Hi Maya, university and electronics labs keep asking us for something to dry, cure and outgas samples under vacuum, and we've nothing to sell them. I'd like a benchtop vacuum oven: a heated chamber, a door with a window, trays inside. The customer brings the pump. Reckon on 600 a year. It goes under wall cupboards on crowded benches, so with the door shut 500 mm wide, 700 deep and 700 high at most. Two people have to lift it, so 60 kg empty at most.

It should take three trays of 200 x 250 mm, one above another, each with 50 mm of headroom and 14 kg on it. Samples need 200 °C, and 150 °C within 90 minutes when it's empty, at pressures down to 1 mbar. People want to see all three trays while it runs and to wipe the inside with alcohol, and nothing in there may give off vapour. Some load powders, so pumping must start gently. Afterwards they let in nitrogen from a line at up to 1 bar gauge. If somebody leaves that open with the door shut, the chamber mustn't go more than 50 mbar over the room. At the back they need a 3/8 inch tube for the pump, a 1/4 inch tube for gas and a KF25 port into the chamber. It runs off a shared 115 to 120 V socket, 8 A at most, in rooms up to 40 °C. IEC 61010-1 applies to everything people can touch, and the heat must shut off by itself if the temperature control fails.

Keep the works cost under $1,800. We're sheet-metal and machining people: there's money for one proper mould and a few cheap dies, and we have only one welder whose seams I'd trust to hold vacuum.

## Design

**What the air does to a box this size**

Three 200 x 250 mm trays with shelves and headroom fit a chamber about 229 mm square and 305 mm deep, or 16 litres. At full vacuum the air presses on its mouth with 0.101 MPa x 228.6² = 5.3 kN. That load and the heat settle most of the design. The others are 14 kg a shelf, a nitrogen line left open, and a control that sticks on.

**Stacking it under a cupboard**

The insulated chamber with its cooling gap makes a cabinet 435 mm wide. A 101 mm controller beside it would bring that to 536 mm, over the 500 allowed. So controls, valves and electrics go in a 152 mm high base underneath, where there is height to spare. The fan hangs outside the back panel, which costs no depth because the KF25 port and its clamp stand out further.

**A square chamber for one good welder**

A round tube of about 275 mm bore would hold the trays with a much thinner wall. But in vacuum, heat arrives mainly by contact and radiation. A flat floor feeds the shelves' feet, and flat walls take flat heaters and suit our brake. I choose square and pay for it in steel.

Two identical halves are folded from 4.76 mm 304 and welded along the middle of the side walls, then to a back wall. Four separate walls would need 2 x 305 mm more vacuum seam per oven. The seams also sit where the bending moment is half that in the corners.

A long plain wall, taken as a 1 mm strip, would see 0.101 x 233²/12 ÷ (4.76²/6) = 121 MPa in the corners and bow 0.45 mm. A rib 20 mm deep behind the mouth adds 4.76 x 20³/12 = 3,170 mm⁴, as much as 350 mm of wall. Getting that from thickness would take 6.1 mm plate and 3 kg more; the rib weighs 0.8 kg. The rib is two mitred angles, clamped to the walls as they come from welding. The rim is ground flat afterwards, and the whole chamber passivated.

**Glass that the vacuum presses home**

If the door held the glass rigidly, hinges and latch would have to follow the gasket as it squeezes. Instead the glass floats in the door on four pins. Vacuum draws it 1.5 mm onto the gasket, of 2.7 mm available, and the 5.3 kN goes straight into the chamber's rim.

The glass is 12.7 mm tempered: 0.287 x 0.101 x 233²/12.7² = 9.8 MPa. A 6 mm sheet would see 44 MPa, too near what tempered glass may carry for long.

Four springs start the seal. Each is compressed 11.1 mm at 2.4 N/mm, about 107 N together. They are also the relief valve: 107 N over the mouth is 20 mbar, and 24 mbar with the glass pushed back to its 2 mm stop. I fit no separate valve.

The latch therefore only pulls against springs and door seal. A quarter turn of a T-handle brings a curved ramp about 5 mm deep behind a steel keeper. The door turns on two lift-off hinges.

The gasket straddles the rim and has a sealing lip. That shape can't be cut from sheet, so it gets the one proper mould, in silicone.

**Getting heat in and keeping it there**

Steel, shelves and glass hold about 10 kJ/K. Heating them by 130 K takes 1.3 MJ, or 30 minutes at 720 W before losses. Four 180 W elements, one clamped on each wall, draw 6.3 A at 115 V. One large floor element would leave the roof cold.

Two 25 mm layers of mineral wool lose about 0.055 x 0.36 m² x 180 K/0.05 m = 71 W through the four walls. A bright aluminium jacket keeps the wool out of the air stream. Room air enters through slots in the base, rises through a 28 mm gap and leaves by the fan. At half the fan's free flow of 185 m³/h, that heat warms it by 2 to 3 K.

The door has a slotted tunnel behind an outer low-emissivity pane, so its own draught cools what people touch.

The chamber stands on thin stainless legs. Hot, it grows 282 mm x 17e-6 x 250 K = 1.2 mm between them, so the front ears are held and the rear ears slide on bronze bushes. The gasket's seat stays put.

A bought controller reads one probe under the bottom shelf and one on the roof. A separate capillary cut-out with its bulb on a side wall opens at 300 °C, needs no electronics and stays open until reset by hand.

**Letting air out gently and gas in**

A ball valve opens in a quarter turn and would blow powder about. I use screw valves with an O-ring on the stem's nose: four turns lift the vacuum stem 5 mm, and the ring leaves its bore through a taper. Bodies are turned from flat brass bar, so the side port has a flat face to seal on. An aluminium manifold joins both valves and the gauge to one 9.53 mm line from the chamber.

**Where the money goes**

The cost limit rules out stainless throughout. Stainless goes mainly where there is vacuum, heat or wear. Cabinet, base and door are laser-cut and folded mild steel, powder coated. The shelves are bare 5052, since anodising would outgas. At 600 a year laser and brake need no press tools. Heaters, controller, gauge, fan, cut-out, relays, glass, door seal, tube fittings, knobs and T-handle are bought.

**Order of assembly**

1. Weld, grind, passivate and leak-test the chamber. Add heaters, wool, supports and jacket.
2. Fit plumbing and electrics into the base, from below and through its front and rear cut-outs.
3. Lower the chamber onto the deck, with its pipe entering a union that floats in a 26 mm hole. Centre it, then tighten.
4. Wire up. Fit cabinet, back panel and bottom plate.
5. Push on the baked gasket and slide in the shelves.
6. Bed the door on the gasket, latched, and only then screw on its hinges, so it needs no adjusters.

**Check against the brief**

- Size: met. 448 mm wide over hinges and screw heads, 594 deep over knobs and port clamp, 602 high, of 500, 700 and 700.
- Mass under 60 kg: to be weighed. I aimed at 47 kg; the pieces add up to about 53.
- Trays: met. 219 mm between shelf sides, 279 long, 55 mm or more of headroom; 2 mm of sag and a 3 mm tray floor still leave the 50 asked.
- 14 kg a shelf: to be tested hot. With 1.8 kg for the tray, the sheet sees about 25 MPa and sags under 2 mm when cold, but 5052 softens near 200 °C. If it stays bent, it must be thicker.
- 200 °C, and 150 °C in 90 minutes: to be tested. A heavy load will take hours longer.
- 1 mbar: to be tested, hot as well as cold. 304 yields at only about 120 MPa at 250 °C, so the chamber's corners rely on rib and back wall. What these leave of the 121 MPa must be worked out first; if too much, the wall must be thicker.
- View of all trays: to be tested. Every shelf top lies within the height of the 197 mm window, but there is no lamp, so room light must do.
- Clean interior: wiping is met, as shelves and gasket come out. Vapour is to be tested: nothing inside the chamber is painted, plated or greased, but hot silicone may give off a little. So each gasket is baked for 24 hours at 200 °C and 1 mbar, the hottest and the lowest that samples need, before it is fitted. A baked gasket must still pass the vapour test before release, together with the port's FKM seal and the valves' greased O-rings.
- Gentle pumping: to be tested with powder.
- 50 mbar limit: 20 to 24 by calculation, to be tested with the line open.
- Current: met. 6.6 A at 115 V, 6.9 A at 120 V, of 8 A.
- Rear connections: met. KF25, 9.53 mm and 6.35 mm.
- Touch temperatures: to be tested. I estimate 56 to 61 °C on the outer pane in a 40 °C room. The KF25 flange, joined to the hot chamber, must be measured too, and guarded if too hot.
- Rest of IEC 61010-1: not shown. Earth bonds, insulation and leakage current need testing, and the electronics' temperatures in a 40 °C room.
- Heat shut-off: to be tested with the heaters stuck on.
- Tooling: met. One mould, and as the few cheap dies one small extrusion die, steel-rule dies and one to curl the hinge leaves.
- $1,800: not costed. Parts and labour must be priced before the design is released. Folded mild steel, few vacuum seams and bought electronics serve it.
- One welder for 600 a year: open. Each oven has 2 x 305 + 4 x 233 mm = 1.5 m of vacuum seam, plus the ports; his hours are still to be reckoned.

Weak spots I accept: changing a heater means taking off the cabinet and drilling out rivets. A door left leaning on the gasket needs a push before the latch catches. Edges of the large panels are brushed by hand.

design.py (build123d, millimetres) builds the pieces and their assembly, and ends with product, the parts list, where each made piece names the folder of its shop programs. Its other words: bodies: what moves as one, the first standing still; joins: how the copies of a body hold; joints: a tree, each at 0 in the pose drawn; after: joints that move first; holds_by: the pair that keeps a setting, or hand, or load; lifts_off: kept on by its weight, or free to be pulled out; stops: copies that meet at the end of a range; followers: pushed along until they touch; springs: their two ends; order: each copy with the way it comes from, and how far; show: about six seconds of the product at work; comes_out: pulls right out; bends: pressed aside as the other moves; carries: the load of its use; yearly: how many are made in a year; spec: the ratings, loads, sizes and flows of such a product; drives: what moves each axis; tools: tool points with their payload; harnesses: wires and cables with their ends, holds and runs, cut to length. Part 1 of 6:

FILE: design.py
"""Benchtop vacuum oven, 16 litres, 115 V.

x runs from the control panel (0) to the rear, -y is the hinge side, z is up from the bench.
Pieces of the chamber, cabinet and door are built round the chamber's axis: their own x is the
product's y, their y is the height over that axis, and their z points to the rear.
Pieces in a wall of the base have their z pointing out of that wall.
"""
import math
from typing import NamedTuple

from build123d import *


FRONT, REAR, RIGHT, LEFT, DOWN, UP = (-1, 0, 0), (1, 0, 0), (0, -1, 0), (0, 1, 0), (0, 0, -1), (0, 0, 1)
SIDES = (-1, 1)
STANDING = (Align.CENTER, Align.CENTER, Align.MIN)
HANGING = (Align.CENTER, Align.CENTER, Align.MAX)

# ---- Sheet gauges, fasteners
THIN, SHEET, STOUT = 0.76, 1.21, 1.52  # 22, 18 and 16 gauge; the inner bend radius is one thickness
CORNER_GAP, CORNER_RELIEF = 0.2, 0.8
EDGE_BREAK = 0.3  # brushed onto the cut edges that a hand meets, on panels too large to tumble
BRUSHED_GAP = 0.35  # in the corners of base and door, where two such edges meet
PITCH = {3: 0.5, 4: 0.7, 5: 0.8, 6: 1}
CLEAR = {3: 3.4, 4: 4.5, 5: 5.5, 6: 6.6}
PAN_HEAD = {3: (5.6, 2.4), 3.5: (6.6, 2.9), 4: (8, 3.1), 5: (9.5, 3.7), 6: (12, 4.6)}  # across, high
NUT = {4: (7, 3.2), 5: (8, 4.7)}  # across flats, high
HEX_HEAD_M6, FLANGE_HEAD_M5 = (10, 4), (8, 5.4, 11.8, 1)  # across flats, high; then the flange's diameter and rim
CLINCH = {3: (4.2, 6.3, 1.5), 4: (5.4, 7.9, 2), 5: (6.4, 8.7, 2), 6: (8.7, 11, 4)}  # hole, body, high
WASHER_M4, WASHER_M5 = (4.3, 9, 0.8), (5.3, 10, 1)  # bore, outside, thick
SERRATED, CONICAL_M5 = (4.3, 8, 0.5), (5.3, 11, 1.2)  # DIN 6798 and 6796; all lock and spring washers are drawn as flat rings
TAPPING_PILOT, TAPPING_CLEAR, SET_SCREW_L, STUD_FLANGE = 2.8, 4.5, 6, 1
BLIND_RIVET, RIVET_HOLE = (3.2, 6.7, 4.6, 2), 3.3  # body, head, set end, mandrel
LARGE_TUBE, SMALL_TUBE, TUBE_WALL = 9.525, 6.35, 0.9  # 3/8 and 1/4 inch
PIPE_THREAD = {LARGE_TUBE: (13.16, 1.337), SMALL_TUBE: (9.73, 0.907)}  # G1/4 and G1/8, ISO 228: diameter, pitch
STUD_L, PORT_DEPTH = {LARGE_TUBE: 12, SMALL_TUBE: 8}, {LARGE_TUBE: 12.5, SMALL_TUBE: 8.5}  # stud ends, and the ports' full thread, ISO 1179
PIPE_SEAL, PIPE_SEAL_T = {LARGE_TUBE: (13.3, 18), SMALL_TUBE: (10.2, 14)}, 1.5  # copper rings, DIN 7603: bore, outside
SPOT_FACE, SPOT_DEPTH = {LARGE_TUBE: 20, SMALL_TUBE: 16}, 0.3  # the rings' seats, ISO 1179-1
STUD_AF = {LARGE_TUBE: 19, SMALL_TUBE: 14.3}
FITTING_NUT = {LARGE_TUBE: (17.5, 14.2), SMALL_TUBE: (14.3, 12.7)}  # of the interchangeable two-ferrule fittings: across flats, long
INSERTION = {LARGE_TUBE: 16.8, SMALL_TUBE: 15.2}  # from the tightened nut's end to the stop on which the tube bottoms
FITTING_STOP = {LARGE_TUBE: 13.4, SMALL_TUBE: 12}  # from the port's face to that stop
UNION_L, UNION_AF = 45, 15.9
UNION_STOP = UNION_L / 2 - INSERTION[LARGE_TUBE]
TUBE_BEND = {LARGE_TUBE: 19, SMALL_TUBE: 14.5}
TAP_RUN_OUT, PIPE_RUN_OUT, DIE_RUN_OUT = 3, 1.7, 1.5  # pitches beyond a thread's end, in a hole and before a shoulder
FINE_PITCH, EDGE = 1, 0.5  # of necks and bosses; the usual chamfer

# ---- Base
FOOT_D, FOOT_SOLE, FOOT_H, FOOT_INSET = 38, 32, 15, 56  # any three bear the laden oven's 100 kg
FOOT_HOLE, FOOT_RECESS, FOOT_SEAT = 6.4, 13, 5.6
FOOT_RAIL_W, FOOT_RAIL_H = 40, 16
BASE_L, BASE_W, BASE_H = 484, 432, 152
BASE_LIP, BASE_TAB = 20, 60
BASE_Z = FOOT_H + SHEET
DECK_Z = BASE_Z + BASE_H
BOTTOM_INSET, BOTTOM_SCREW_INSET, BOTTOM_SCREW_SPAN = 3, 12, 380
VENT_L, VENT_W, VENT_X, VENT_Z = 51, 4, 199.5, 85.5
VENT_GRID = (73, 19.2, 5, 6)
DECK_SLOT, DECK_SLOT_X, DECK_SLOT_GRID = (56, 11), 262, (66, 396, 4, 2)
DECK_GROMMETS = MAINS_HOLE, PROBE_HOLE = [(464, 95), (464, -25)]
WIRE_GROMMET = (20, 15, 23)  # hole, bore, flange
OVERLAY_W, OVERLAY_H, OVERLAY_R, OVERLAY_T, OVERLAY_Z = 422, 140, 11, 0.25, 90
PANEL_T = STOUT + OVERLAY_T
INSTRUMENT_Z, SWITCH_Y, CONTROLLER_Y, GAUGE_Y = 88.5, 176, 53.5, -81.5
SWITCH_CUT, CONTROLLER_CUT, GAUGE_CUT = (22, 28.5), (92, 45), 36  # the controller's is 1/8 DIN
ROCKER_TILT, ROCKER_PIVOT = 8, 1.1
MAINS_Z, INLET_Y, FUSE_Y, EARTH_Y, EARTH_STUD = 68, 165, 128, 196, (4, 16)
INLET_CUT, FUSE_NECK, FUSE_FLATS, FUSE_NUT = (24.5, 32.5), 12, 11, (14, 2)  # IEC 60320 C20, upright
DATA_Z, DATA_PLATE, DATA_CUT, DATA_SCREW_Y = 128, (78, 43), (44, 24), 31
DSUB_CUT, DSUB_SCREWS = (19.5, 11), 25  # nine-pin D-sub
RATING_Y, RATING_Z, RATING_PLATE = 168, 122, (76, 50)

# ---- Cabinet
TOP_Z, AXIS_Z = 602, 385
FRAME_X, COVER_X, BACK_X, COVER_END = 64, 65, BASE_L, 487
LAP_GAP = 0.4  # at each side of the base, for two bends and two coats; the screws draw the skirt in
FRAME_W = BASE_W + 2 * LAP_GAP
COVER_W, COVER_Z, SKIRT_R = FRAME_W + 2 * SHEET, 154.5, 5
ROOF = TOP_Z - SHEET - AXIS_Z  # inside of the top, over the axis
SKIRT = COVER_Z - AXIS_Z
SEAM_DROP = 9  # the left side is welded on under the top's bend and ground flush
COVER_SCREW_X, COVER_SCREW_Z = (108.5, 275, 441.5), 161
FRAME_FLANGE = 25
RECESS, RECESS_X, MOUTH = 293, 97, 249
RAIL_L, RAIL_LEG, RAIL_SCREW_INSET, RAIL_SCREWS = 380, 22, 14, (-166, 0, 166)
KEEPER_Y, KEEPER_T, KEEPER_H, KEEPER_BAR, KEEPER_FOOT = 161, 2.66, 56, 5.5, (12, 72)
KEEPER_CROWN = (1.5, 9, 4)  # inside the bar, for the pawl's face to ride on: rise, half length, flank
FAN_Z, FAN_S, FAN_T, FAN_HOLES, FAN_FLANGE, FAN_BORE, FAN_HUB = 516, 120, 38, 105, 5, 115, 64
FAN_BLEND = 4  # from the barrel into each flange
FAN_LEAD_Y, FAN_LEAD_Z, FAN_OUTLET = 81, 462, (9, FAN_FLANGE, 4)
GUARD_WIRE, GUARD_SPOKE, GUARD_EYE, GUARD_RISE, GUARD_RINGS = 1.6, 1.8, 2, 1.5, range(5, 55, 7)
RESET_GROMMET, RESET_SKIN = (11, 6.4, 14), 1  # closes the hole, too small for a finger, through which a rod resets the cutout
PORT_PLATE, PORT_OPENING = 105, 60
PORT_PLATE_SCREWS = [(s * 44, v) for s in SIDES for v in (9, 44)]

# ---- Chamber
CHAMBER_X, CHAMBER_L, CHAMBER_IN = 96, 305, 228.6
WALL, WALL_R = 4.76, 6
CHAMBER_OUT = CHAMBER_IN + 2 * WALL
CHAMBER_END = CHAMBER_X + CHAMBER_L
CHAMBER_BACK = CHAMBER_END + WALL
RIB_X, RIB_OUT = 124, 278
EAR_Y, EAR_DROP, EAR_W, EAR_BOLT = 92, 146, 24, 5  # the supports' bolts, beside and under the axis
SUPPORT_W, SUPPORT_TOP, SUPPORT_BEAM, SUPPORT_FOOT = 388, 135, 24, 22
SUPPORT_SCREW_Y, SUPPORT_SCREW_OUT, SUPPORT_TAB = 180, 13, 30
STAY_T, STAY_Y, STAY_FOOT, STAY_SCREW_X = 2.28, 107, 22, (170, 350)  # two stays hold the chamber's mouth fore and aft
STAY_HEAD, STAY_ROOT, STAY_FLANGE, STAY_EYE, STAY_TAB = 16, 48, 33, 9, (10, 8)  # the post's width at top and root; the tab's height and length
SLIDE_BUSH, SLIDE_GAP, EAR_SLOT = (5.2, 7, 6), 3, (8.4, 7.2)  # hot, the rear ears slide 1.3 back, and all ears move 0.4 outward
FRONT_SUPPORT_X, REAR_SUPPORT_X = RIB_X - STAY_T, CHAMBER_BACK + SLIDE_GAP
GASKET_IN, GASKET_OUT, GASKET_FACE, GASKET_GRIP, GASKET_WEB = 226, 245, 5.7, 9, 5  # full vacuum squeezes the web by 16%
GASKET_PINCH, GASKET_LEAD_IN = 0.35, 1  # each leg is moulded so much into the rim
LIP_ROOT, LIP_REACH, LIP_RISE, LIP_TIP = 1.4, 2.3, 1.3, 0.5  # the sealing lip as moulded, which the sprung glass bends down by 0.6
PORT_X, PORT_D, PORT_WALL, PORT_FLANGE_L = 540, 22.225, 0.9, 7
KF_D, KF_RIM, KF_RECESS, KF_RECESS_DEPTH, KF_NECK, KF_WEB, KF_CORD = 40, 3, 26.2, 2.5, 28, 3.9, 5  # KF25, ISO 2861
KF_TAPER = math.tan(math.radians(15))
KF_CLAMP, KF_BOLT, KF_LINK, KF_LUG, KF_BLEND, WING_TURN = (53, 32, 15), 33, 28, 9, 3, 50
SHELF_X, SHELF_L, SHELF_W, SHELF_T, SHELF_FOOT = CHAMBER_X + GASKET_GRIP + 1, 279, 223, 1.9, 18
SHORT_SHELF_H, TALL_SHELF_H, SHELF_KG = 24, 59, 15.8
FLOOR_Z = AXIS_Z - CHAMBER_IN / 2
SHELF_TOPS = [FLOOR_Z + SHORT_SHELF_H + k * TALL_SHELF_H for k in range(3)]
PROBE_D, PROBE_L, PROBE_THREAD, PROBE_NOSE, PROBE_TAIL = 3, 125, 8, 9, 12
BOSS_D, BOSS_L, BOSS_SPIGOT, BOSS_THREAD, BOSS_BORE = 15.875, 41, 10, 9, 3.5  # it reaches through the wool
PROBE_Z = SHELF_TOPS[0] - SHELF_T - PROBE_D / 2
PROBE_SEAL = (8.2, 11.5, 1)
CLIP_X, CLIP_L, CLIP_T, CLIP_RIVET_Y, CLIP_RIVET_SPAN, CLIP_PRELOAD = 335, 44, 0.61, -42, 28, 0.5  # it presses with 4 N
CLIP_PAD, CLIP_CRANK, CLIP_FLARE = 16, 5, (8, 30)  # the lead-in's length and angle
POCKET_OUT, POCKET_ASIDE, POCKET_L = (CHAMBER_OUT + SMALL_TUBE) / 2, 30, 230  # tubes on the chamber's walls, between a heater's legs
# The shelves cool the floor. So the wall's probe lies on the roof, and the cutout's bulb high on a side, which runs hot if the roof's heater fails
POCKETS = PROBE_POCKET, BULB_POCKET = [(-POCKET_ASIDE, POCKET_OUT), (POCKET_OUT, POCKET_ASIDE)]  # beside and over the axis
WALL_PROBE_DROP, WALL_PROBE_POT = 23, (5, 25)
CUTOUT_Y, CUTOUT_Z, CUTOUT_BODY, CUTOUT_TABS, CUTOUT_STUDS, CUTOUT_STUD = 160, AXIS_Z, (36, 32, 22), 12, 46, (4, 10)
CUTOUT_STRAP, CAPILLARY_D, CAPILLARY_R, CAPILLARY_NIPPLE, BULB = (12, 1), 1.5, 5, (5, 6), (4, 100)
HEATER_D, HEATER_LEG, HEATER_FRONT, HEATER_TURN, HEATER_END, HEATER_BEAD = 6.6, 40, 165, 355, 450, 6
CLAMP_X, CLAMP_L, CLAMP_W, CLAMP_RIM, CLAMP_STUD_SPAN = 260, 220, 150, 10, 120
BLANKET, REAR_BLANKET, PORT_LAGGING, WRAP_R, BOLT_ROOM = 25, 20, 15, 56, 3
WRAP_IN = CHAMBER_OUT + 2 * (HEATER_D + CLAMP_RIM)
BAND_X, BAND_W, BAND_T = (180, 340), 10, 0.3

# ---- Jacket, which keeps the wool out of the cooling air
JACKET, JACKET_LAP, JACKET_SET_BACK = 374, 18, 2  # inside, the overlap at its seams, and room for the end pans' bends
JACKET_X, JACKET_END = RIB_X - BLANKET, CHAMBER_BACK + 2 * REAR_BLANKET
JACKET_L, JACKET_OUT = JACKET_END - JACKET_X, JACKET + 2 * THIN
JACKET_MID, JACKET_FACE = JACKET_X + JACKET_L / 2, JACKET_END + SHEET
RIVET_OUT, RIVET_IN, SEAM_PITCH, FLOOR_SCREW_Y = 125, 10, 135, 162  # in the corners, which the wool leaves empty
HOOD_H, FLOOR_H = (JACKET_OUT / 2 + s * RIVET_OUT + JACKET_LAP / 2 for s in (1, -1))  # a deeper hood would not clear the brake's ram
JACKET_MOUTH, JACKET_AIR, COLD_END_HOLE = 300, 2, 14  # air lies round each hot tube that passes
P_CLIP_W, P_CLIP_T, P_CLIP_LINER, P_CLIP_RIM, P_CLIP_REACH, P_CLIP_STUD = 12, 0.8, 1.5, 1.2, 9, (5, 10)  # the reach is from bundle to stud
LOOM_D, PROBE_CABLE_D = 5, 3  # the P-clips' bores

# ---- Door
DOOR_T, DOOR_Z = 51, 178
DOOR_LIP, DOOR_TAB = 34, 224
DOOR_H = TOP_Z - DOOR_Z
DOOR_MID = (TOP_Z + DOOR_Z) / 2 - AXIS_Z
WINDOW, WINDOW_R = 197, 18
DOOR_SLOT, DOOR_SLOT_GRID = (102, 6.35), (127, 19.5, 3, 2)
LINER_INSET = 0.6
LINER_SLOT, LINER_SLOT_PITCH, LINER_SLOT_ROWS = (76, 6.35), 102, (162, 175)
LINER_FACE = DOOR_T + SHEET
SEAL_INSET, SEAL_R, SEAL_BULB, SEAL_TAIL, SEAL_WALL = 9, 27, 13, 11, 1.2
LINER_SPACER = (4, 8, 1)  # lies in the seal's tail, so that each screw clamps the liner metal to metal
SEAL_SCREW_INSET, SEAL_SCREW_SPAN = 27.5, 298
TAB_SCREW_SPAN = 200  # at top and bottom the screws stand closer, as the brake's punch leaves only short tabs for them
BOX, BOX_OPENING, BOX_END = 280, 256, 94.7
GLASS, GLASS_T, PAD_T = 268, 12.7, 1.5
GLASS_X = CHAMBER_X - GASKET_FACE - GLASS_T
TRAY_X, TRAY_DEPTH, SIGHT = GLASS_X - PAD_T - SHEET, 13, 216
EDGE_PAD = (200, 9)
GLASS_OUT, GLASS_IN = 2.7, 2  # the glass's travel from the latched pose; full vacuum draws it 1.5 out
GUIDE_SPAN, GUIDE_BODY, GUIDE_D, GUIDE_HOLE, GUIDE_SPIGOT = 246, 7.938, 6, 6.8, 5
GUIDE_THREAD, GUIDE_THREAD_L, GUIDE_RELIEF = 4, 7, (2.9, 1.5)  # the relief's diameter and width
SPRING_WIRE, SPRING_D, SPRING_COILS, SPRING_FREE = 1.2, 11.5, 7, 35  # 2.4 N/mm, 27 N each as fitted
SPRING_PLATE, SPRING_PLATE_X, SPRING_PLATE_STUDS = (276, 316), DOOR_T - STOUT, (102, 300)
PANE, PANE_T, PANE_PAD_IN = 228, 4, 203
SLEEVE_X = SHEET + 2 * PAD_T + PANE_T
SLEEVE_SLOT, SLEEVE_SLOT_GRID = (62, 12), (68, 17, 3, 2)  # the door's draught rises through them, between the panes
HINGE_X, HINGE_Z, HINGE_H, LEAF_W, LEAF_T, LEAF_R = 58.5, (212, 559.5), 65, 27.5, 2.28, 11
HINGE_BORE, HINGE_COLLAR, HINGE_CURL, HINGE_SCREW_OUT, HINGE_SCREW_SPAN = 5, 9, 290, 17, 38.5
CURL_BORE, PIN_TIGHT, PIN_PLAY = 4.8, 0.06, 0.1  # as curled, before reaming; the pin's press and running fits
KNUCKLE_R = CURL_BORE / 2 + LEAF_T
HINGE_Y = -COVER_W / 2 - KNUCKLE_R
THRUST_WASHER, HINGE_WASHER = (5.2, 9.5, 0.5), (6.6, 14.5, 1.2)
DOOR_SWING = 154  # the heads of the hinge screws meet
LATCH_Y, LATCH_TURN, LATCH_BORE, LATCH_BODY, LATCH_FLATS, LATCH_DEPTH = 181, 90, 10, 16, 14, 16
ESCUTCHEON = (21, 43, 9)  # wide, high, proud
HANDLE_L, HANDLE_W, HANDLE_TIP, HANDLE_NECK, HANDLE_OUT = 78, 24, 13, 21, 34
WAVE_WASHER, WAVE_GAP, LATCH_WASHER, LATCH_NUT = (10.5, 20, 0.8), 0.6, (16.4, 22, 0.8), (19, 4)
LATCH_PIN, STOP_PIN_L, STOP_NOTCH, HANDLE_PIN_L, HANDLE_PIN_OUT = 3, 16, 5, 20, 16
PAWL_X, PAWL_T, PAWL_REACH, PAWL_W, PAWL_TRAIL, PAWL_LEAD = 42.5, 6.35, 24, 18, 12, 16  # a sector; its edges from the middle line
RAMP_FROM, RAMP_R = -5, 45  # the ramp draws the door in by 5 over 60 degrees, and flattens as the load rises
PAWL_SEAT, PAWL_FLATS, LATCH_COLLAR = 9, 7, 12.7
LATCH_OPENING = (34, 64)
BRACE_FACE, BRACE_SIDE, BRACE_L = 60, 30, 200

# ---- Valves and lines
VALVE_Y, NECK_TOP, PACKING_FLOOR, PACKING_TOP, CAP_FROM, CAP_TOP = -158, 10, 1, 11, 4.5, 13
SEAT_ANGLE, SEAT_LAND, SEAT_BLEND = 40, 0.5, 0.5  # the O-ring's lead-in, ISO 3601-2: 20 degrees a side, 1.4 long, both edges rounded
CAP_RELIEF = (0.3, 2)  # the relief over the thread, and its width
KNOB_FROM, KNOB_WHEEL, KNOB_SCREW, STEM_END, STEM_FLAT, STEM_FLAT_L, VALVE_TURNS = 21, 31, 26, 34, 0.5, 7, 4
KNOB_BLEND = 6  # over the ridges between the flutes
O_RING_CORD, GROOVE_W, GROOVE_DEPTH = 1.5, 2.15, 1.15  # FKM, squeezed 23% in a groove that it fills to 71%
SEAT_CORD, SEAT_GROOVE_W, SEAT_GROOVE_DEPTH, NOSE_LIP, NOSE_PLAY = 1, 1.3, 0.75, 0.8, 0.2  # the stem's FKM ring, squeezed 25%
RELIEF_OVER = 0.4  # the room under the stem's thread is so much wider than it
GLAND_SEAL_AT, STEM_SEAL_AT = 3, 7  # the grooves' middles, over the gland's foot
NECK_THREAD_END = DIE_RUN_OUT * FINE_PITCH - PANEL_T


class Valve(NamedTuple):
    """An angle valve with a soft seat."""
    z: float
    tube: float
    stub_end: float
    grommet: tuple
    knob: tuple  # wheel, hub, how far it stands out
    panel_nut: tuple  # across flats, high
    cap: float
    stem: float
    bar: tuple  # along the side port, and across it
    neck: float
    packing: float  # the bore that takes the gland
    stem_seal: float  # this and the next two are the O-rings' bores
    gland_seal: float
    seat_seal: float
    thread: float
    pitch: float
    engaged: float
    relief: float  # three pitches under the thread, for the tap's lead and for the stem to run on
    seat: float
    thread_end: float  # this and the next three from the panel's face
    side_port: float
    seat_at: float
    end: float


VACUUM = Valve(z=54.5, tube=LARGE_TUBE, stub_end=507, grommet=(15, 9.6, 18), knob=(51, 25, 44), panel_nut=(24, 4), cap=22.225,
               stem=6.35, bar=(44.45, 25.4), neck=18, packing=14, stem_seal=6, gland_seal=11.5, seat_seal=5.7, thread=12, pitch=1.25, engaged=12,
               relief=4, seat=7.5, thread_end=-16, side_port=-20, seat_at=-24.5, end=-43.5)
VENT = Valve(z=130, tube=SMALL_TUBE, stub_end=513, grommet=(11, 6.4, 14), knob=(37, 18, 42), panel_nut=(17, 4), cap=15.875,
             stem=4.76, bar=(31.75, 19.05), neck=12, packing=9, stem_seal=4.5, gland_seal=6.5, seat_seal=3.4, thread=8, pitch=1, engaged=8.5,
             relief=3.15, seat=5, thread_end=-11.5, side_port=-17.5, seat_at=-21, end=-35)
PASSAGE = {LARGE_TUBE: 7, SMALL_TUBE: 4}  # drilled on from a port's floor
MANIFOLD_X, MANIFOLD_BAR, MANIFOLD_Z, MANIFOLD_H, GALLERY_L = 130, 38.1, 42, 105, 93
SPANNER_ROOM = 25.4  # from the ports' axes to the manifold's seat on the component plate: an open 19 spanner turns in 23
MANIFOLD_SCREWS, MANIFOLD_TAP = [(31, 10), (31, 90)], 8  # behind its front, over its foot
BRANCHES = [(VACUUM.z, LARGE_TUBE), (INSTRUMENT_Z, SMALL_TUBE), (VENT.z, SMALL_TUBE)]
BRANCH_PORT_X, MAIN_PORT_X = MANIFOLD_X + SPOT_DEPTH, MANIFOLD_X + MANIFOLD_BAR - SPOT_DEPTH
MAIN_Z, RISER_X, RISER_R = 108, 458, 24
UNION_Z, UNION_HOLE = DECK_Z + 4, 26  # it floats in the deck, and is tightened once the chamber is centred
GAUGE_PORT, GAUGE_SEAL = 35, (10.7, 16)  # behind the panel's face; a bonded seal's bore and outside

# ---- Electrics in the base
VOLTS, CONTROL_VOLTS = 115, 12
HEATER_WATTS, FAN_WATTS, CONTROLLER_WATTS, GAUGE_WATTS, FAN_RPM = 180, 20, 10, 0.7, 3100
PLATE_X, PLATE_L, PLATE_Z, PLATE_FLANGE, PLATE_SCREW_X = 145, 285, 30, 22, (210, 300, 390)
PLATE_Y = GAUGE_Y + SPANNER_ROOM
PLATE_FACE, PLATE_SCREW_Y = PLATE_Y + SHEET, PLATE_Y - 12
BOARD_X, BOARD_Z, BOARD, BOARD_R, BOARD_HOLES, BOARD_HOLE = 260, 112, (120, 80, 1.6), 2, (110, 70), 3.2
FUSE_PEG, FUSE_PEG_AT = 2.7, (26.75, -20.5)  # locates the board's fuse holder
STANDOFF_D, STANDOFF_L = 4.2, 10
STRIP_X, STRIP_Z, STRIP_POLES, STRIP_PITCH, STRIP_SEAT, STRIP_SCREWS = 375, 88, 4, 12, 7.4, 24
SINK_Y, SINK_Z, SINK_W, SINK_L, SINK_H, SINK_SCREWS, SSR_SCREWS = 48, 80, 68, 76, 28, 58, 47.6

# ---- Terminals
TAB = (6.3, 0.8, 8)  # flat quick-connect tab, IEC 61210
SWITCH_DEPTH, SWITCH_TABS = 17, (11, 10)
INLET_DEPTH, INLET_PINS, INLET_EARTH = 20, 13, 8
FUSE_DEPTH, FUSE_TABS, DSUB_DEPTH, DSUB_PITCH = 30, 7, 8, 2.77
HEADER_PITCH, HEADER_MOUTH, HEADER_WALL = 5.08, (15.4, 8.2), 1  # pluggable terminals; the mouth's height and depth
HEADERS = {"supply": (2, -34, 11), "data": (3, 3, 11), "probe": (4, 28, 11), "outputs": (5, 26, -11)}  # poles, and place on the controller
GAUGE_SOCKET, GAUGE_SOCKET_RISE = (6.1, 4.8, 4.7), 11.5  # JST PH, two poles
BOND_Y, BOND_Z, RAIL_BOND, BOND_STUD_L, LUG_T = 140, DECK_Z + 15, (470, 204), 12, 0.8  # earth studs on the rear support and on a rail of the cover
POST_Y, POST_Z, POST_D, POST_L = 30, 280, 7.938, 44  # the chamber's own earth point, which reaches through the wool
POST_THREAD, POST_THREAD_L, POST_RELIEF = 4, 7, (2.9, 1.5)  # the relief's diameter and width
PLATE_BOND, LUG_FAN = (412, 112), 32  # the component plate's earth stud; the angle between lugs on the base's
BACK_BOND, EARTH_TAB_BEND, EARTH_TAB_TILT, EARTH_TAB_NECK = (130, 285), 7, 30, 2  # the back panel's stud, and the tab at which its earth wire parts

# ---- Holds of the wiring: bridges between two slots, each with the way that its bundle runs
TIE_SLOT, TIE_BRIDGE, TIE_MOUNT, BUNDLE_R = (7, 2.5), 8, (19, 4.5), 4.2
DECK_TIES = {"inlet": (372, 150, FRONT), "side": (236, 150, FRONT), "switch": (95, 170, FRONT),
             "front": (95, 140, REAR), "across": (180, 70, RIGHT), "corner": (180, -15, RIGHT), "oven": (STRIP_X, 30, LEFT),
             "grommet": (398, MAINS_HOLE[1], REAR), **{k: (x, PROBE_HOLE[1], FRONT) for k, x in (("rear", 395), ("middle", 315), ("board", 230))},
             **{f"probes' {k}": (x, 0, FRONT) for k, x in (("rear", 395), ("middle", 305), ("front", 215))}}
PLATE_TIES = {"upper": (180, 115, DOWN), "lower": (180, 70, DOWN), "load": (335, 42, REAR), "relay": (415, 42, REAR)}
BACK_TIES, FAN_PLUG_MOUNT = {"high": (FAN_LEAD_Y, 420), "low": (160, 340)}, (160, 250)
LOOM_OUT = 50  # the heaters' loom is clipped on the jacket's back, round the port's tube
LOOM_CLIPS = {"feed": (MAINS_HOLE[1], -120, UP), "left": (LOOM_OUT, 0, UP), "top": (0, LOOM_OUT, RIGHT), "right": (-LOOM_OUT, 0, DOWN)}
PROBE_CABLE_CLIPS = {"jacket": (0, -167, DOWN), "wall's upper": (PROBE_POCKET[0], -40, UP), "wall's lower": (PROBE_POCKET[0], -158, DOWN)}
WALL_PROBE_CLIPS = {"pot": (PROBE_POCKET[0], PROBE_POCKET[1] - WALL_PROBE_DROP - WALL_PROBE_POT[1] / 2, DOWN)}


# ======== Places and common features
def at(x, y, z, way, across=None):
    """A place whose own z points along way, and whose own x along across."""
    return Plane((x, y, z), x_dir=across, z_dir=way).location


def on_axis(x, y=0, high=0):
    return at(x, y, AXIS_Z + high, REAR, LEFT)


def on_panel(y, z):
    return at(-OVERLAY_T, y, z, FRONT, RIGHT)


def on_rear(y, z):
    return at(BASE_L, y, z, REAR, LEFT)


def corners(wide, high):
    return [(a * wide / 2, b * high / 2) for a in SIDES for b in SIDES]


def folded(points, t, radius=None):
    """Section of a bent sheet that lies to the left of the line through points."""
    line = [Vector(p) for p in points]
    lefts = [Vector(UP).cross(b - a).normalized() for a, b in zip(line, line[1:])]
    other = [p + (a + b) * t / (1 + a.dot(b)) for p, a, b in zip(line, lefts[:1] + lefts, lefts + lefts[-1:])]
    with BuildSketch() as section:
        Polygon(*line, *other[::-1], align=None)
        for k in range(1, len(line) - 1):
            outer, inner = (line[k], other[k]) if lefts[k - 1].cross(lefts[k]).Z > 0 else (other[k], line[k])
            fillet(section.vertices().sort_by_distance(inner)[0], radius or t)
            fillet(section.vertices().sort_by_distance(outer)[0], (radius or t) + t)
    return section.sketch


def channel(wide, deep, t, lip=0, radius=None):
    """Section of a U that opens toward +y, with lips folded inward if asked."""
    half = [(wide / 2, 0), (wide / 2, deep)] + [(wide / 2 - lip, deep)] * bool(lip)
    return folded([(-x, y) for x, y in half[::-1]] + half, t, radius)


def pan(length, width, depth, t, lip=0, tab=0, gap=CORNER_GAP):
    """A sheet on z = 0 with four walls folded up and closed corners with reliefs.
    With a lip, the walls at the ends of x have it only as a tab, which leaves room for the brake's punch."""
    bend, short = 2 * t, 2 * (t + gap)
    with BuildPart() as part:
        for plane, across, along, wall, lipped in ((Plane.XZ, length, width, width - short, tab), (Plane.YZ, width, length, length, length - short)):
            extrude(plane * channel(across, depth / 2, t), along / 2 - bend - CORNER_RELIEF, both=True)
            with Locations(plane), GridLocations(across - t, 0, 2, 1), Locations((0, depth)):
                Box(t, depth - bend, wall, align=(Align.CENTER, Align.MAX, Align.CENTER))
                if lip:
                    Box(t, 2 * bend + t * (lipped == tab), lipped + short, mode=Mode.SUBTRACT)
            if lip:
                with BuildSketch(plane):
                    add(channel(across, depth, t, lip))
                    split(bisect_by=Plane((0, depth / 2, 0), z_dir=LEFT))
                extrude(amount=lipped / 2, both=True)
    return part.part


def cut_edges(part, t):
    """Where the cut faces of a sheet piece meet its two sides, but for the small reliefs at its bends.
    Holes for screws, clinch nuts and snap-in parts are drawn after these edges are broken, as they grip by a square edge."""
    cut = part.faces().filter_by(lambda face: 2 * face.area < t * face.outer_wire().length)
    return cut.edges().filter_by(lambda edge: edge.length > 4 * t)


def turned(*profile):
    """A solid about z, from (diameter, z) points."""
    with BuildPart() as part:
        with BuildSketch(Plane.XZ):
            Polygon(*[(d / 2, z) for d, z in profile], align=None)
        revolve(axis=Axis.Z)
    return part.part


def drill_point(d):
    return d / 2 / math.tan(math.radians(59))


def drilled(d, depth):
    """The room of a blind hole, down from z = 0."""
    return turned((0, 0), (0, -depth - drill_point(d)), (d, -depth), (d, 0))


def tap_drill(d, pitch):
    return round(d - pitch, 1)


def tapped(d, pitch, depth, run_out=TAP_RUN_OUT, flat=False):
    """The room of a blind tapped hole, down from z = 0; the drill goes run_out pitches further."""
    core, floor = tap_drill(d, pitch), -round(depth + run_out * pitch, 1)
    return turned((0, 0), (0, floor if flat else floor - drill_point(core)), (core, floor), (core, -depth), (d, -depth), (d, 0))


def pipe_port(tube, flat=True):
    return tapped(*PIPE_THREAD[tube], PORT_DEPTH[tube], PIPE_RUN_OUT, flat)


def spot_face(tube):
    """The room over a port's sealing face, which lies on z = 0."""
    with BuildPart() as part:
        Cylinder(SPOT_FACE[tube] / 2, SPOT_DEPTH, align=STANDING)
    return part.part


def hexagon(across, low, high):
    """A hexagon about z with its corners chamfered."""
    tip, edge = across * 1.16, across * 0.05
    with BuildPart() as part:
        with BuildSketch(Plane.XY.offset(low)):
            RegularPolygon(across / 2, 6, major_radius=False)
        extrude(amount=high - low)
        add(turned((0, low), (across - 0.2, low), (tip, low + edge), (tip, high - edge), (across - 0.2, high), (0, high)), mode=Mode.INTERSECT)
    return part.part


def bent(points, d, radius, wall=0):
    """A wire or tube along points."""
    with BuildPart() as part:
        with BuildLine() as path:
            FilletPolyline(*points, radius=radius)
        with BuildSketch(Plane(points[0], z_dir=Vector(points[1]) - Vector(points[0]))):
            Circle(d / 2)
            if wall:
                Circle(d / 2 - wall, mode=Mode.SUBTRACT)
        sweep(path=path.wire())
    return part.part


def tie_slots(ties):
    with BuildSketch() as sketch, Locations([Pos(u, v) * Rot(0, 0, 0 if way[0] else 90) for u, v, way in ties.values()]), GridLocations(0, TIE_BRIDGE, 1, 2):
        SlotOverall(*TIE_SLOT)
    return sketch.sketch


def square_frame(outside, inside, t):
    with BuildPart() as part:
        with BuildSketch():
            RectangleRounded(outside, outside, 3)
            RectangleRounded(inside, inside, 3, mode=Mode.SUBTRACT)
        extrude(amount=t)
    return part.part


# ======== Standard parts
def make_ring(bore, outside, high):
    """Washers, bushes, straight tubes and springs, standing on z = 0."""
    with BuildPart() as part:
        Cylinder(outside / 2, high, align=STANDING)
        Hole(bore / 2)
    return part.part


def make_pan_screw(d, length):
    """ISO 7045; d 3.5 is the tapping screw, with its point."""
    head, high = PAN_HEAD[d]
    tip, point = (0.8 * d, 0.1 * d) if d in PITCH else (0.2 * d, 0.8 * d)
    with BuildPart() as part:
        add(turned((0, -length), (tip, -length), (d, point - length), (d, 0), (head, 0), (head, high), (0, high)))
        fillet(part.edges().group_by(Axis.Z)[-1], 0.6 * high)
        with BuildSketch(Plane.XZ, Plane.YZ):
            Polygon((-0.5 * d, high), (-0.15 * d, 0.35 * high), (0.15 * d, 0.35 * high), (0.5 * d, high), align=None)
        extrude(amount=0.1 * d, both=True, mode=Mode.SUBTRACT)
    return part.part


def make_hinge_screw():
    """ISO 4017 M6 x 12."""
    across, high = HEX_HEAD_M6
    with BuildPart() as part:
        add(hexagon(across, 0, high))
        Cylinder(3, 12, align=HANGING)
    return part.part


def make_support_bolt():
    """DIN 6921 M5 x 12; its flange bridges the support's slot."""
    across, high, flange, rim = FLANGE_HEAD_M5
    with BuildPart() as part:
        add(turned((0, -12), (EAR_BOLT, -12), (EAR_BOLT, 0), (flange, 0), (flange, rim), (across - 1, 2 * rim), (0, 2 * rim)))
        add(hexagon(across, rim, high))
    return part.part


def make_set_screw():
    """ISO 4026 M4 x 6."""
    with BuildPart() as part:
        Cylinder(2, SET_SCREW_L, align=HANGING)
        chamfer(part.edges().group_by(Axis.Z)[0], 0.45)
        with BuildSketch():
            RegularPolygon(1, 6, major_radius=False)
        extrude(amount=-2.3, mode=Mode.SUBTRACT)
    return part.part


def make_nut(d, size=None):
    across, high = size or NUT[d]
    with BuildPart() as part:
        add(hexagon(across, 0, high))
        Hole(d / 2)
    return part.part


def make_clinch_nut(d):
    hole, body, high = CLINCH[d]
    return turned((d, -0.9), (hole, -0.9), (hole, 0), (body, 0), (body, high), (d, high))


def make_weld_stud(d, length):
    """ISO 13918 PT."""
    neck = d - 0.66 * PITCH[d]
    return turned((0, 0), (d + 1.5, 0), (d + 1.5, STUD_FLANGE), (neck, STUD_FLANGE), (neck, 2), (d, 2), (d, length - 0.4), (d - 0.8, length), (0, length))


def make_clinch_stud(d, length):
    return turned((0, 0), (d, 0), (d, length - 0.5), (d - 0.9, length), (0, length))


def make_spring_pin(length):
    """ISO 8752, as fitted; down from z = 0."""
    with BuildPart() as part:
        Cylinder(LATCH_PIN / 2, length, align=HANGING)
        chamfer(part.edges().filter_by(GeomType.CIRCLE), 0.6, 0.3)
        Hole(LATCH_PIN / 2 - 0.6)
        Box(0.36, LATCH_PIN, length, align=(Align.CENTER, Align.MAX, Align.MAX), mode=Mode.SUBTRACT)
    return part.part


def make_rivet():
    """3 mm, as set through 2.5."""
    grip = SHELF_T + CLIP_T
    with BuildPart() as part:
        add(turned((0, -grip - 1.6), (5.2, -grip - 1.6), (5.2, -grip), (3, -grip), (3, 0), (5.2, 0), (5.2, 1.6), (0, 1.6)))
        ends = part.edges().group_by(Axis.Z)
        fillet(ends[0] + ends[-1], 1.55)
    return part.part


def make_blind_rivet(grip):
    """ISO 15977, as set, with the head of its mandrel left in."""
    d, head, bulb, mandrel = BLIND_RIVET
    return turned((0, 0.4), (0, -grip - 1.4 * d), (mandrel, -grip - 1.4 * d), (d, -grip - d), (bulb, -grip - 0.4 * d), (bulb, -grip), (d, -grip), (d, 0),
                  (head, 0), (head, 0.45), (bulb, 1), (mandrel, 1.3), (mandrel, 0.4))


def make_grommet(hole, bore, flange, t=STOUT):
    """Pushed in from +z, its tapered lip first."""
    neck = hole - 0.1
    with BuildPart() as part:
        add(turned((bore, -t - 3), (hole - 1, -t - 3), (hole + 2, -t), (neck, -t), (neck, 0), (flange, 0), (flange, 2), (bore, 2)))
        fillet(part.edges().group_by(Axis.Z)[-1], 0.8)
    return part.part


def make_reset_grommet():
    """Blind: a skin closes its outer end."""
    with BuildPart() as part:
        add(make_grommet(*RESET_GROMMET, SHEET))
        with Locations(part.faces().sort_by(Axis.Z)[-1]):
            Cylinder(RESET_GROMMET[0] / 2, RESET_SKIN, align=HANGING)
    return part.part


def make_tie_mount():
    side, high = TIE_MOUNT
    with BuildPart() as part:
        with BuildSketch():
            RectangleRounded(side, side, 2)
        extrude(amount=1.5)
        Box(9, 9, high, align=STANDING)
        with Locations((0, 0, 1.5)), PolarLocations(0, 2, angular_range=180):
            Box(side, 4.2, 1.6, align=STANDING, mode=Mode.SUBTRACT)
    return part.part


def p_clip_rise(d):
    return d / 2 + P_CLIP_LINER + P_CLIP_T


def make_p_clip(d):
    """The band, closed on a bundle that runs along y; its legs lie on z = 0 and point to +x."""
    r, stud = p_clip_rise(d), d / 2 + P_CLIP_REACH
    with BuildPart() as part:
        with BuildSketch(Plane.XZ):
            Rectangle(stud + P_CLIP_W / 2, 2 * P_CLIP_T, align=Align.MIN)
            with Locations((0, r)):
                Circle(r)
                Circle(r - P_CLIP_T, mode=Mode.SUBTRACT)
        extrude(amount=P_CLIP_W / 2, both=True)
        fillet(part.edges().filter_by(Axis.Z).group_by(Axis.X)[-1], 0.4 * P_CLIP_W)
        with Locations((stud, 0)):
            Hole(WASHER_M5[0] / 2)
    return part.part


def make_p_clip_liner(d):
    r = p_clip_rise(d)
    with BuildPart() as part, Locations(at(0, 0, r, LEFT)):
        Cylinder(r, P_CLIP_W + 2 * P_CLIP_RIM)
        Cylinder(r, P_CLIP_W, mode=Mode.SUBTRACT)
        Cylinder(r - P_CLIP_T, P_CLIP_W)
        Hole(d / 2)
    return part.part


def make_o_ring(bore, cord=O_RING_CORD):
    """Free, about z = 0."""
    with BuildPart() as part:
        Torus((bore + cord) / 2, cord / 2)
    return part.part


def make_foot():
    with BuildPart() as part:
        add(turned((FOOT_RECESS, -FOOT_H), (FOOT_SOLE, -FOOT_H), (FOOT_D, 0), (FOOT_HOLE, 0), (FOOT_HOLE, -FOOT_SEAT), (FOOT_RECESS, -FOOT_SEAT)))
        fillet(part.edges().group_by(Axis.Z)[0].sort_by(SortBy.RADIUS)[-1], 1.5)
    return part.part


# ======== Base
BOTTOM_SCREWS = [(k * BOTTOM_SCREW_SPAN / 2, s * (BASE_W / 2 - BOTTOM_SCREW_INSET)) for k in (-1, 0, 1) for s in SIDES] + [
    (s * (BASE_L / 2 - BOTTOM_SCREW_INSET), 0) for s in SIDES]
FEET = corners(BASE_L - 2 * FOOT_INSET, BASE_W - 2 * FOOT_INSET)
SUPPORT_SCREWS = [(x, s * SUPPORT_SCREW_Y) for x in (FRONT_SUPPORT_X - SUPPORT_SCREW_OUT, REAR_SUPPORT_X + SUPPORT_SCREW_OUT) for s in SIDES]
STAY_SCREWS = [(x, s * (STAY_Y + SUPPORT_SCREW_OUT)) for s in SIDES for x in STAY_SCREW_X]


def make_base(brushed=True):
    """An upturned pan: deck, control panel, slotted sides and rear wall. Its origin is on the bench, under the panel."""
    with BuildPart() as part:
        with Locations(at(BASE_L / 2, 0, DECK_Z, DOWN, REAR)):
            add(pan(BASE_L, BASE_W, BASE_H, STOUT, BASE_LIP, BASE_TAB, BRUSHED_GAP))
        with BuildSketch(Plane.XZ), Locations((VENT_X, VENT_Z)), GridLocations(*VENT_GRID):  # both sides
            SlotOverall(VENT_L, VENT_W)
        extrude(amount=BASE_W, both=True, mode=Mode.SUBTRACT)
        if brushed:
            chamfer(cut_edges(part, STOUT), EDGE_BREAK)
        with BuildSketch(Plane.XZ), Locations([(x, COVER_SCREW_Z) for x in COVER_SCREW_X]):
            Circle(TAPPING_PILOT / 2)
        extrude(amount=BASE_W, both=True, mode=Mode.SUBTRACT)
        with BuildSketch(Plane.YZ):
            add(panel_openings())
        extrude(amount=STOUT, mode=Mode.SUBTRACT)
        with BuildSketch(Plane.YZ.offset(BASE_L)):  # rear wall
            for valve in (VACUUM, VENT):
                with Locations((VALVE_Y, valve.z)):
                    Circle(valve.grommet[0] / 2)
            with Locations((INLET_Y, MAINS_Z)):
                RectangleRounded(*INLET_CUT, 2)
            with Locations((FUSE_Y, MAINS_Z)):
                add(two_flats(FUSE_NECK + 0.5, FUSE_FLATS + 0.4))
            with Locations((EARTH_Y, MAINS_Z)):
                Circle(EARTH_STUD[0] / 2)
            with Locations((0, DATA_Z)):
                RectangleRounded(*DATA_CUT, 3)
                with GridLocations(2 * DATA_SCREW_Y, 0, 2, 1):
                    Circle(TAPPING_PILOT / 2)
            with Locations((SINK_Y, SINK_Z)), GridLocations(0, SINK_SCREWS, 1, 2):
                Circle(CLEAR[4] / 2)
            with Locations([(y, COVER_SCREW_Z) for y in RAIL_SCREWS]):
                Circle(TAPPING_PILOT / 2)
        extrude(amount=-STOUT, mode=Mode.SUBTRACT)
        with BuildSketch(Plane.XY.offset(DECK_Z)):
            with Locations((DECK_SLOT_X, 0)), GridLocations(*DECK_SLOT_GRID):
                SlotOverall(*DECK_SLOT)
            with Locations(DECK_GROMMETS):
                Circle(WIRE_GROMMET[0] / 2)
            add(tie_slots(DECK_TIES))
            with Locations((RISER_X, GAUGE_Y)):
                Circle(UNION_HOLE / 2)
            with Locations(SUPPORT_SCREWS + STAY_SCREWS):  # wide, to centre the chamber in the recess
                Circle(CLEAR[6] / 2)
            with Locations([(x, PLATE_SCREW_Y) for x in PLATE_SCREW_X]):
                Circle(CLINCH[4][0] / 2)
        extrude(amount=-STOUT, mode=Mode.SUBTRACT)
        with Locations((BASE_L / 2, 0, BASE_Z)), Locations(BOTTOM_SCREWS):
            Hole(TAPPING_PILOT / 2, 2 * STOUT)
    return part.part


def panel_openings(more=0):
    """The control panel's cut-outs, in the product's y and z."""
    with BuildSketch() as sketch:
        for y, (wide, high) in ((SWITCH_Y, SWITCH_CUT), (CONTROLLER_Y, CONTROLLER_CUT), (GAUGE_Y, (GAUGE_CUT, GAUGE_CUT))):
            with Locations((y, INSTRUMENT_Z)):
                Rectangle(wide + more, high + more)
        for valve in (VACUUM, VENT):
            with Locations((VALVE_Y, valve.z)):
                Circle((valve.neck + 0.5 + more) / 2)
    return sketch.sketch


def make_overlay():
    with BuildPart() as part:
        with BuildSketch():
            RectangleRounded(OVERLAY_W, OVERLAY_H, OVERLAY_R)
            with Locations((0, -OVERLAY_Z)):
                add(panel_openings(1.4), mode=Mode.SUBTRACT)
        extrude(amount=OVERLAY_T)
    return part.part


def make_bottom_plate(brushed=True):
    with BuildPart() as part:
        with BuildSketch():
            RectangleRounded(BASE_L - 2 * CORNER_GAP, BASE_W - 2 * BOTTOM_INSET, 4)
        extrude(amount=SHEET)
        if brushed:
            chamfer(cut_edges(part, SHEET), EDGE_BREAK)
        with Locations(BOTTOM_SCREWS):
            Hole(TAPPING_CLEAR / 2)
        with Locations(FEET):
            Hole(CLINCH[6][0] / 2)  # as wide as the rails', for the pins of the welding jig
    return part.part


def make_foot_rail():
    """A channel on the bottom plate, which leads the load of two feet into the base's front and rear walls."""
    with BuildPart() as part:
        extrude(Plane.YZ * channel(FOOT_RAIL_W, FOOT_RAIL_H, SHEET), BASE_L / 2 - BOTTOM_INSET, both=True)
        with GridLocations(BASE_L - 2 * FOOT_INSET, 0, 2, 1):
            Hole(CLINCH[6][0] / 2)
    return part.part


def make_data_port_plate():
    with BuildPart() as part:
        with BuildSketch():
            RectangleRounded(*DATA_PLATE, 4)
            RectangleRounded(*DSUB_CUT, 2, mode=Mode.SUBTRACT)
        extrude(amount=SHEET)
        with GridLocations(DSUB_SCREWS, 0, 2, 1):
            Hole(CLEAR[3] / 2)
        with GridLocations(2 * DATA_SCREW_Y, 0, 2, 1):
            Hole(TAPPING_CLEAR / 2)
    return part.part


def make_rating_plate():
    with BuildPart() as part:
        with BuildSketch():
            RectangleRounded(*RATING_PLATE, 4)
        extrude(amount=OVERLAY_T)
    return part.part


# ======== Cabinet
HINGE_SCREW_Z = [z + s * HINGE_SCREW_SPAN / 2 for z in HINGE_Z for s in SIDES]
BACK_SCREWS = [(s * (FRAME_W / 2 - RAIL_SCREW_INSET), v) for s in SIDES for v in RAIL_SCREWS] + [
    (u, v) for v in (ROOF - RAIL_SCREW_INSET, COVER_SCREW_Z - AXIS_Z) for u in RAIL_SCREWS]
PORT_SCREWS = [(s * u, s * v) for s in SIDES for u, v in PORT_PLATE_SCREWS]

def in_side(side, behind, z):
    """A hole's place in the left (1) or right (-1) wall of a piece on the chamber's axis."""
    return at(side * FRAME_W / 2, z - AXIS_Z, behind, (side, 0, 0))


def make_cover(brushed=True):
    """Right side and top, with the start of the left side."""
    half, top = COVER_W / 2, ROOF + SHEET
    with BuildPart() as part:
        extrude(folded([(half, top - SEAM_DROP), (half, top), (-half, top), (-half, SKIRT)], SHEET), COVER_END - COVER_X, UP)
        fillet(part.edges().filter_by(Axis.X).group_by(Axis.Y)[0].sort_by(Axis.Z)[0], SKIRT_R)
        if brushed:  # all but the seam, which is welded
            chamfer(cut_edges(part, SHEET) - cut_edges(part, SHEET).filter_by(Axis.Z).group_by(Axis.Y)[-1], EDGE_BREAK)
        with Locations([in_side(-1, x - COVER_X, COVER_SCREW_Z) for x in COVER_SCREW_X]):
            Hole(TAPPING_CLEAR / 2, 2 * SHEET)
        with Locations([in_side(-1, HINGE_X + HINGE_SCREW_OUT - COVER_X, z) for z in HINGE_SCREW_Z]):
            Hole(CLEAR[6] / 2 + 0.5, 2 * SHEET)
    return part.part


def make_left_side(brushed=True):
    """Flat; its origin is its lower front corner, its x runs up and its y to the rear."""
    with BuildPart() as part:
        Box(TOP_Z - SEAM_DROP - COVER_Z, COVER_END - COVER_X, SHEET, align=Align.MIN)
        fillet(part.edges().filter_by(Axis.Z).sort_by_distance((0, 0, 0))[0], SKIRT_R)
        if brushed:  # all but the seam, which is welded
            chamfer(cut_edges(part, SHEET) - part.edges().group_by(Axis.X)[-1], EDGE_BREAK)
        with Locations([(COVER_SCREW_Z - COVER_Z, x - COVER_X) for x in COVER_SCREW_X]):
            Hole(TAPPING_CLEAR / 2)
    return part.part


def make_front_frame():
    low = DECK_Z - AXIS_Z
    with BuildPart() as part:
        with Locations((0, (ROOF + low) / 2)):
            add(pan(FRAME_W, ROOF - low, FRAME_FLANGE, SHEET))
        with Locations((0, ROOF, 2 * SHEET)), GridLocations(FRAME_W, 0, 2, 1):  # open corners clear the cover's bends
            Box(4 * SHEET + 2 * CORNER_RELIEF, 4 * SHEET + 2 * CORNER_RELIEF, FRAME_FLANGE, align=STANDING, mode=Mode.SUBTRACT)
        with BuildSketch():
            RectangleRounded(RECESS, RECESS, 1)
            with Locations((KEEPER_Y, 0)):
                Rectangle(KEEPER_T + 0.2, KEEPER_H + 0.2)
        extrude(amount=SHEET, mode=Mode.SUBTRACT)
        with Locations([in_side(-1, HINGE_X + HINGE_SCREW_OUT - FRAME_X, z) for z in HINGE_SCREW_Z]):
            Hole(CLINCH[6][0] / 2, 2 * SHEET)
    return part.part


def make_recess_pan():
    """Its walls point forward, and are welded behind the front frame's opening."""
    with BuildPart() as part:
        add(pan(RECESS + 2 * SHEET, RECESS + 2 * SHEET, RECESS_X - FRAME_X, SHEET))
        with BuildSketch():
            RectangleRounded(MOUTH, MOUTH, 2)
        extrude(amount=SHEET, mode=Mode.SUBTRACT)
    return part.part


def make_keeper():
    """A loop that stands through the front frame; x = 0 is the frame's back, where its shoulders are welded.
    Its bar stops the pawl of a door that only leans on the gasket, so that the handle can't come upright."""
    reach, (rise, half, flank), side = FRAME_X + SHEET - PAWL_X, KEEPER_CROWN, KEEPER_H / 2 - KEEPER_BAR
    edge = [(-reach, half), (-reach - rise, half + flank), (-reach - rise, side), (-4, side)]
    with BuildSketch() as opening:
        Polygon(*[(x, -y) for x, y in edge], *edge[::-1], align=None)
        fillet(opening.vertices(), 2.5)
    with BuildPart() as part:
        with BuildSketch() as outline:
            Rectangle(reach + rise + KEEPER_BAR, KEEPER_H, align=(Align.MAX, Align.CENTER))
            fillet(outline.vertices().group_by(Axis.X)[0], 5)
            Rectangle(*KEEPER_FOOT, align=(Align.MIN, Align.CENTER))
            add(opening.sketch, mode=Mode.SUBTRACT)
        extrude(amount=KEEPER_T / 2, both=True)
    return part.part


def make_rear_rail():
    """An angle along z: the leg along x is spot-welded in the cover, the leg along y takes the back panel."""
    with BuildPart() as part:
        extrude(folded([(0, RAIL_LEG), (0, 0), (RAIL_LEG, 0)], STOUT), RAIL_L / 2, both=True)
        with Locations([at(0, RAIL_SCREW_INSET, z, FRONT) for z in RAIL_SCREWS]):
            Hole(TAPPING_PILOT / 2)
    return part.part


def make_back_panel(brushed=True):
    with BuildPart() as part:
        with BuildSketch():
            with Locations((0, (ROOF - 0.5 + SKIRT) / 2)):
                RectangleRounded(FRAME_W - 1, ROOF - 0.5 - SKIRT, 2)
        extrude(amount=SHEET)
        if brushed:
            chamfer(cut_edges(part, SHEET), EDGE_BREAK)
        Hole(PORT_OPENING / 2)
        with Locations((0, FAN_Z - AXIS_Z)):
            Hole(FAN_BORE / 2)
            with GridLocations(FAN_HOLES, FAN_HOLES, 2, 2):
                Hole(CLEAR[4] / 2)
        with Locations((FAN_LEAD_Y, FAN_LEAD_Z - AXIS_Z)):
            Hole(VENT.grommet[0] / 2)
        with Locations((CUTOUT_Y, CUTOUT_Z - AXIS_Z)):
            Hole(RESET_GROMMET[0] / 2)
        with Locations(BACK_SCREWS):
            Hole(TAPPING_CLEAR / 2)
        with Locations(PORT_SCREWS):
            Hole(TAPPING_PILOT / 2)
    return part.part


def make_port_plate():
    """One of two halves that close the back panel round the port's tube."""
    with BuildPart() as part:
        with BuildSketch():
            RectangleRounded(PORT_PLATE, PORT_PLATE, 6)
        extrude(amount=SHEET)
        Hole(PORT_D / 2 + 1.5)
        split(bisect_by=Plane((0, CORNER_GAP, 0), z_dir=LEFT))
        with Locations(PORT_PLATE_SCREWS):
            Hole(TAPPING_CLEAR / 2)
    return part.part


def make_fan_frame():
    """The outlet face lies on z = 0, and air flows toward -z."""
    with BuildPart() as part:
        with BuildSketch():
            RectangleRounded(FAN_S, FAN_S, 6.3)
        extrude(amount=FAN_T)
        with BuildSketch(Plane.XZ), Locations((FAN_S / 2 - 0.2, FAN_T / 2)):  # the waist between the flanges
            RectangleRounded(FAN_S / 2, FAN_T - 2 * FAN_FLANGE, FAN_BLEND, align=(Align.MIN, Align.CENTER))
        revolve(axis=Axis.Z, mode=Mode.SUBTRACT)
        Hole(FAN_BORE / 2)
        Cylinder(FAN_HUB / 2, FAN_FLANGE, align=STANDING)  # the motor's base, on three struts
        with PolarLocations((FAN_HUB + FAN_BORE) / 4, 3, -90):
            Box((FAN_BORE - FAN_HUB) / 2 + 1, 4.8, FAN_FLANGE, align=STANDING)
        with GridLocations(FAN_HOLES, FAN_HOLES, 2, 2):
            Hole(2.15)
    return part.part


def make_fan_outlet():
    """The insulating sleeve through which the motor's leads leave a strut."""
    with BuildPart() as part, Locations(at(0, -FAN_S / 2, FAN_FLANGE / 2, RIGHT, REAR)):
        Box(*FAN_OUTLET, align=STANDING)
        fillet(part.edges().filter_by(Axis.Y), 1.5)
    return part.part


def make_fan_rotor():
    low, high, tip = FAN_FLANGE + 0.4, FAN_T - 0.5, FAN_BORE / 2 - 1.5
    with BuildPart() as blade:
        for r, lean in ((FAN_HUB / 2 - 3, 48), (tip + 2, 28)):
            c, s = math.cos(math.radians(lean)), math.sin(math.radians(lean))
            half = 0.45 * (high - low) / s
            with BuildSketch(Plane((r, 0, (low + high) / 2), (0, c, s), (1, 0, 0))):
                with BuildLine():
                    ThreePointArc((-half, 0), (0, half * 0.14 + 1.3), (half, 0))
                    ThreePointArc((half, 0), (0, half * 0.14), (-half, 0))
                make_face()
        loft()
        with Locations((0, 0, low)):
            Cylinder(tip, high - low, align=STANDING, mode=Mode.INTERSECT)
    with BuildPart() as part:
        with Locations((0, 0, low)):
            Cylinder(FAN_HUB / 2, high - low, align=STANDING)
        fillet(part.edges().group_by(Axis.Z)[-1], 2.5)
        with PolarLocations(0, 5):
            add(blade.part)
    return part.part
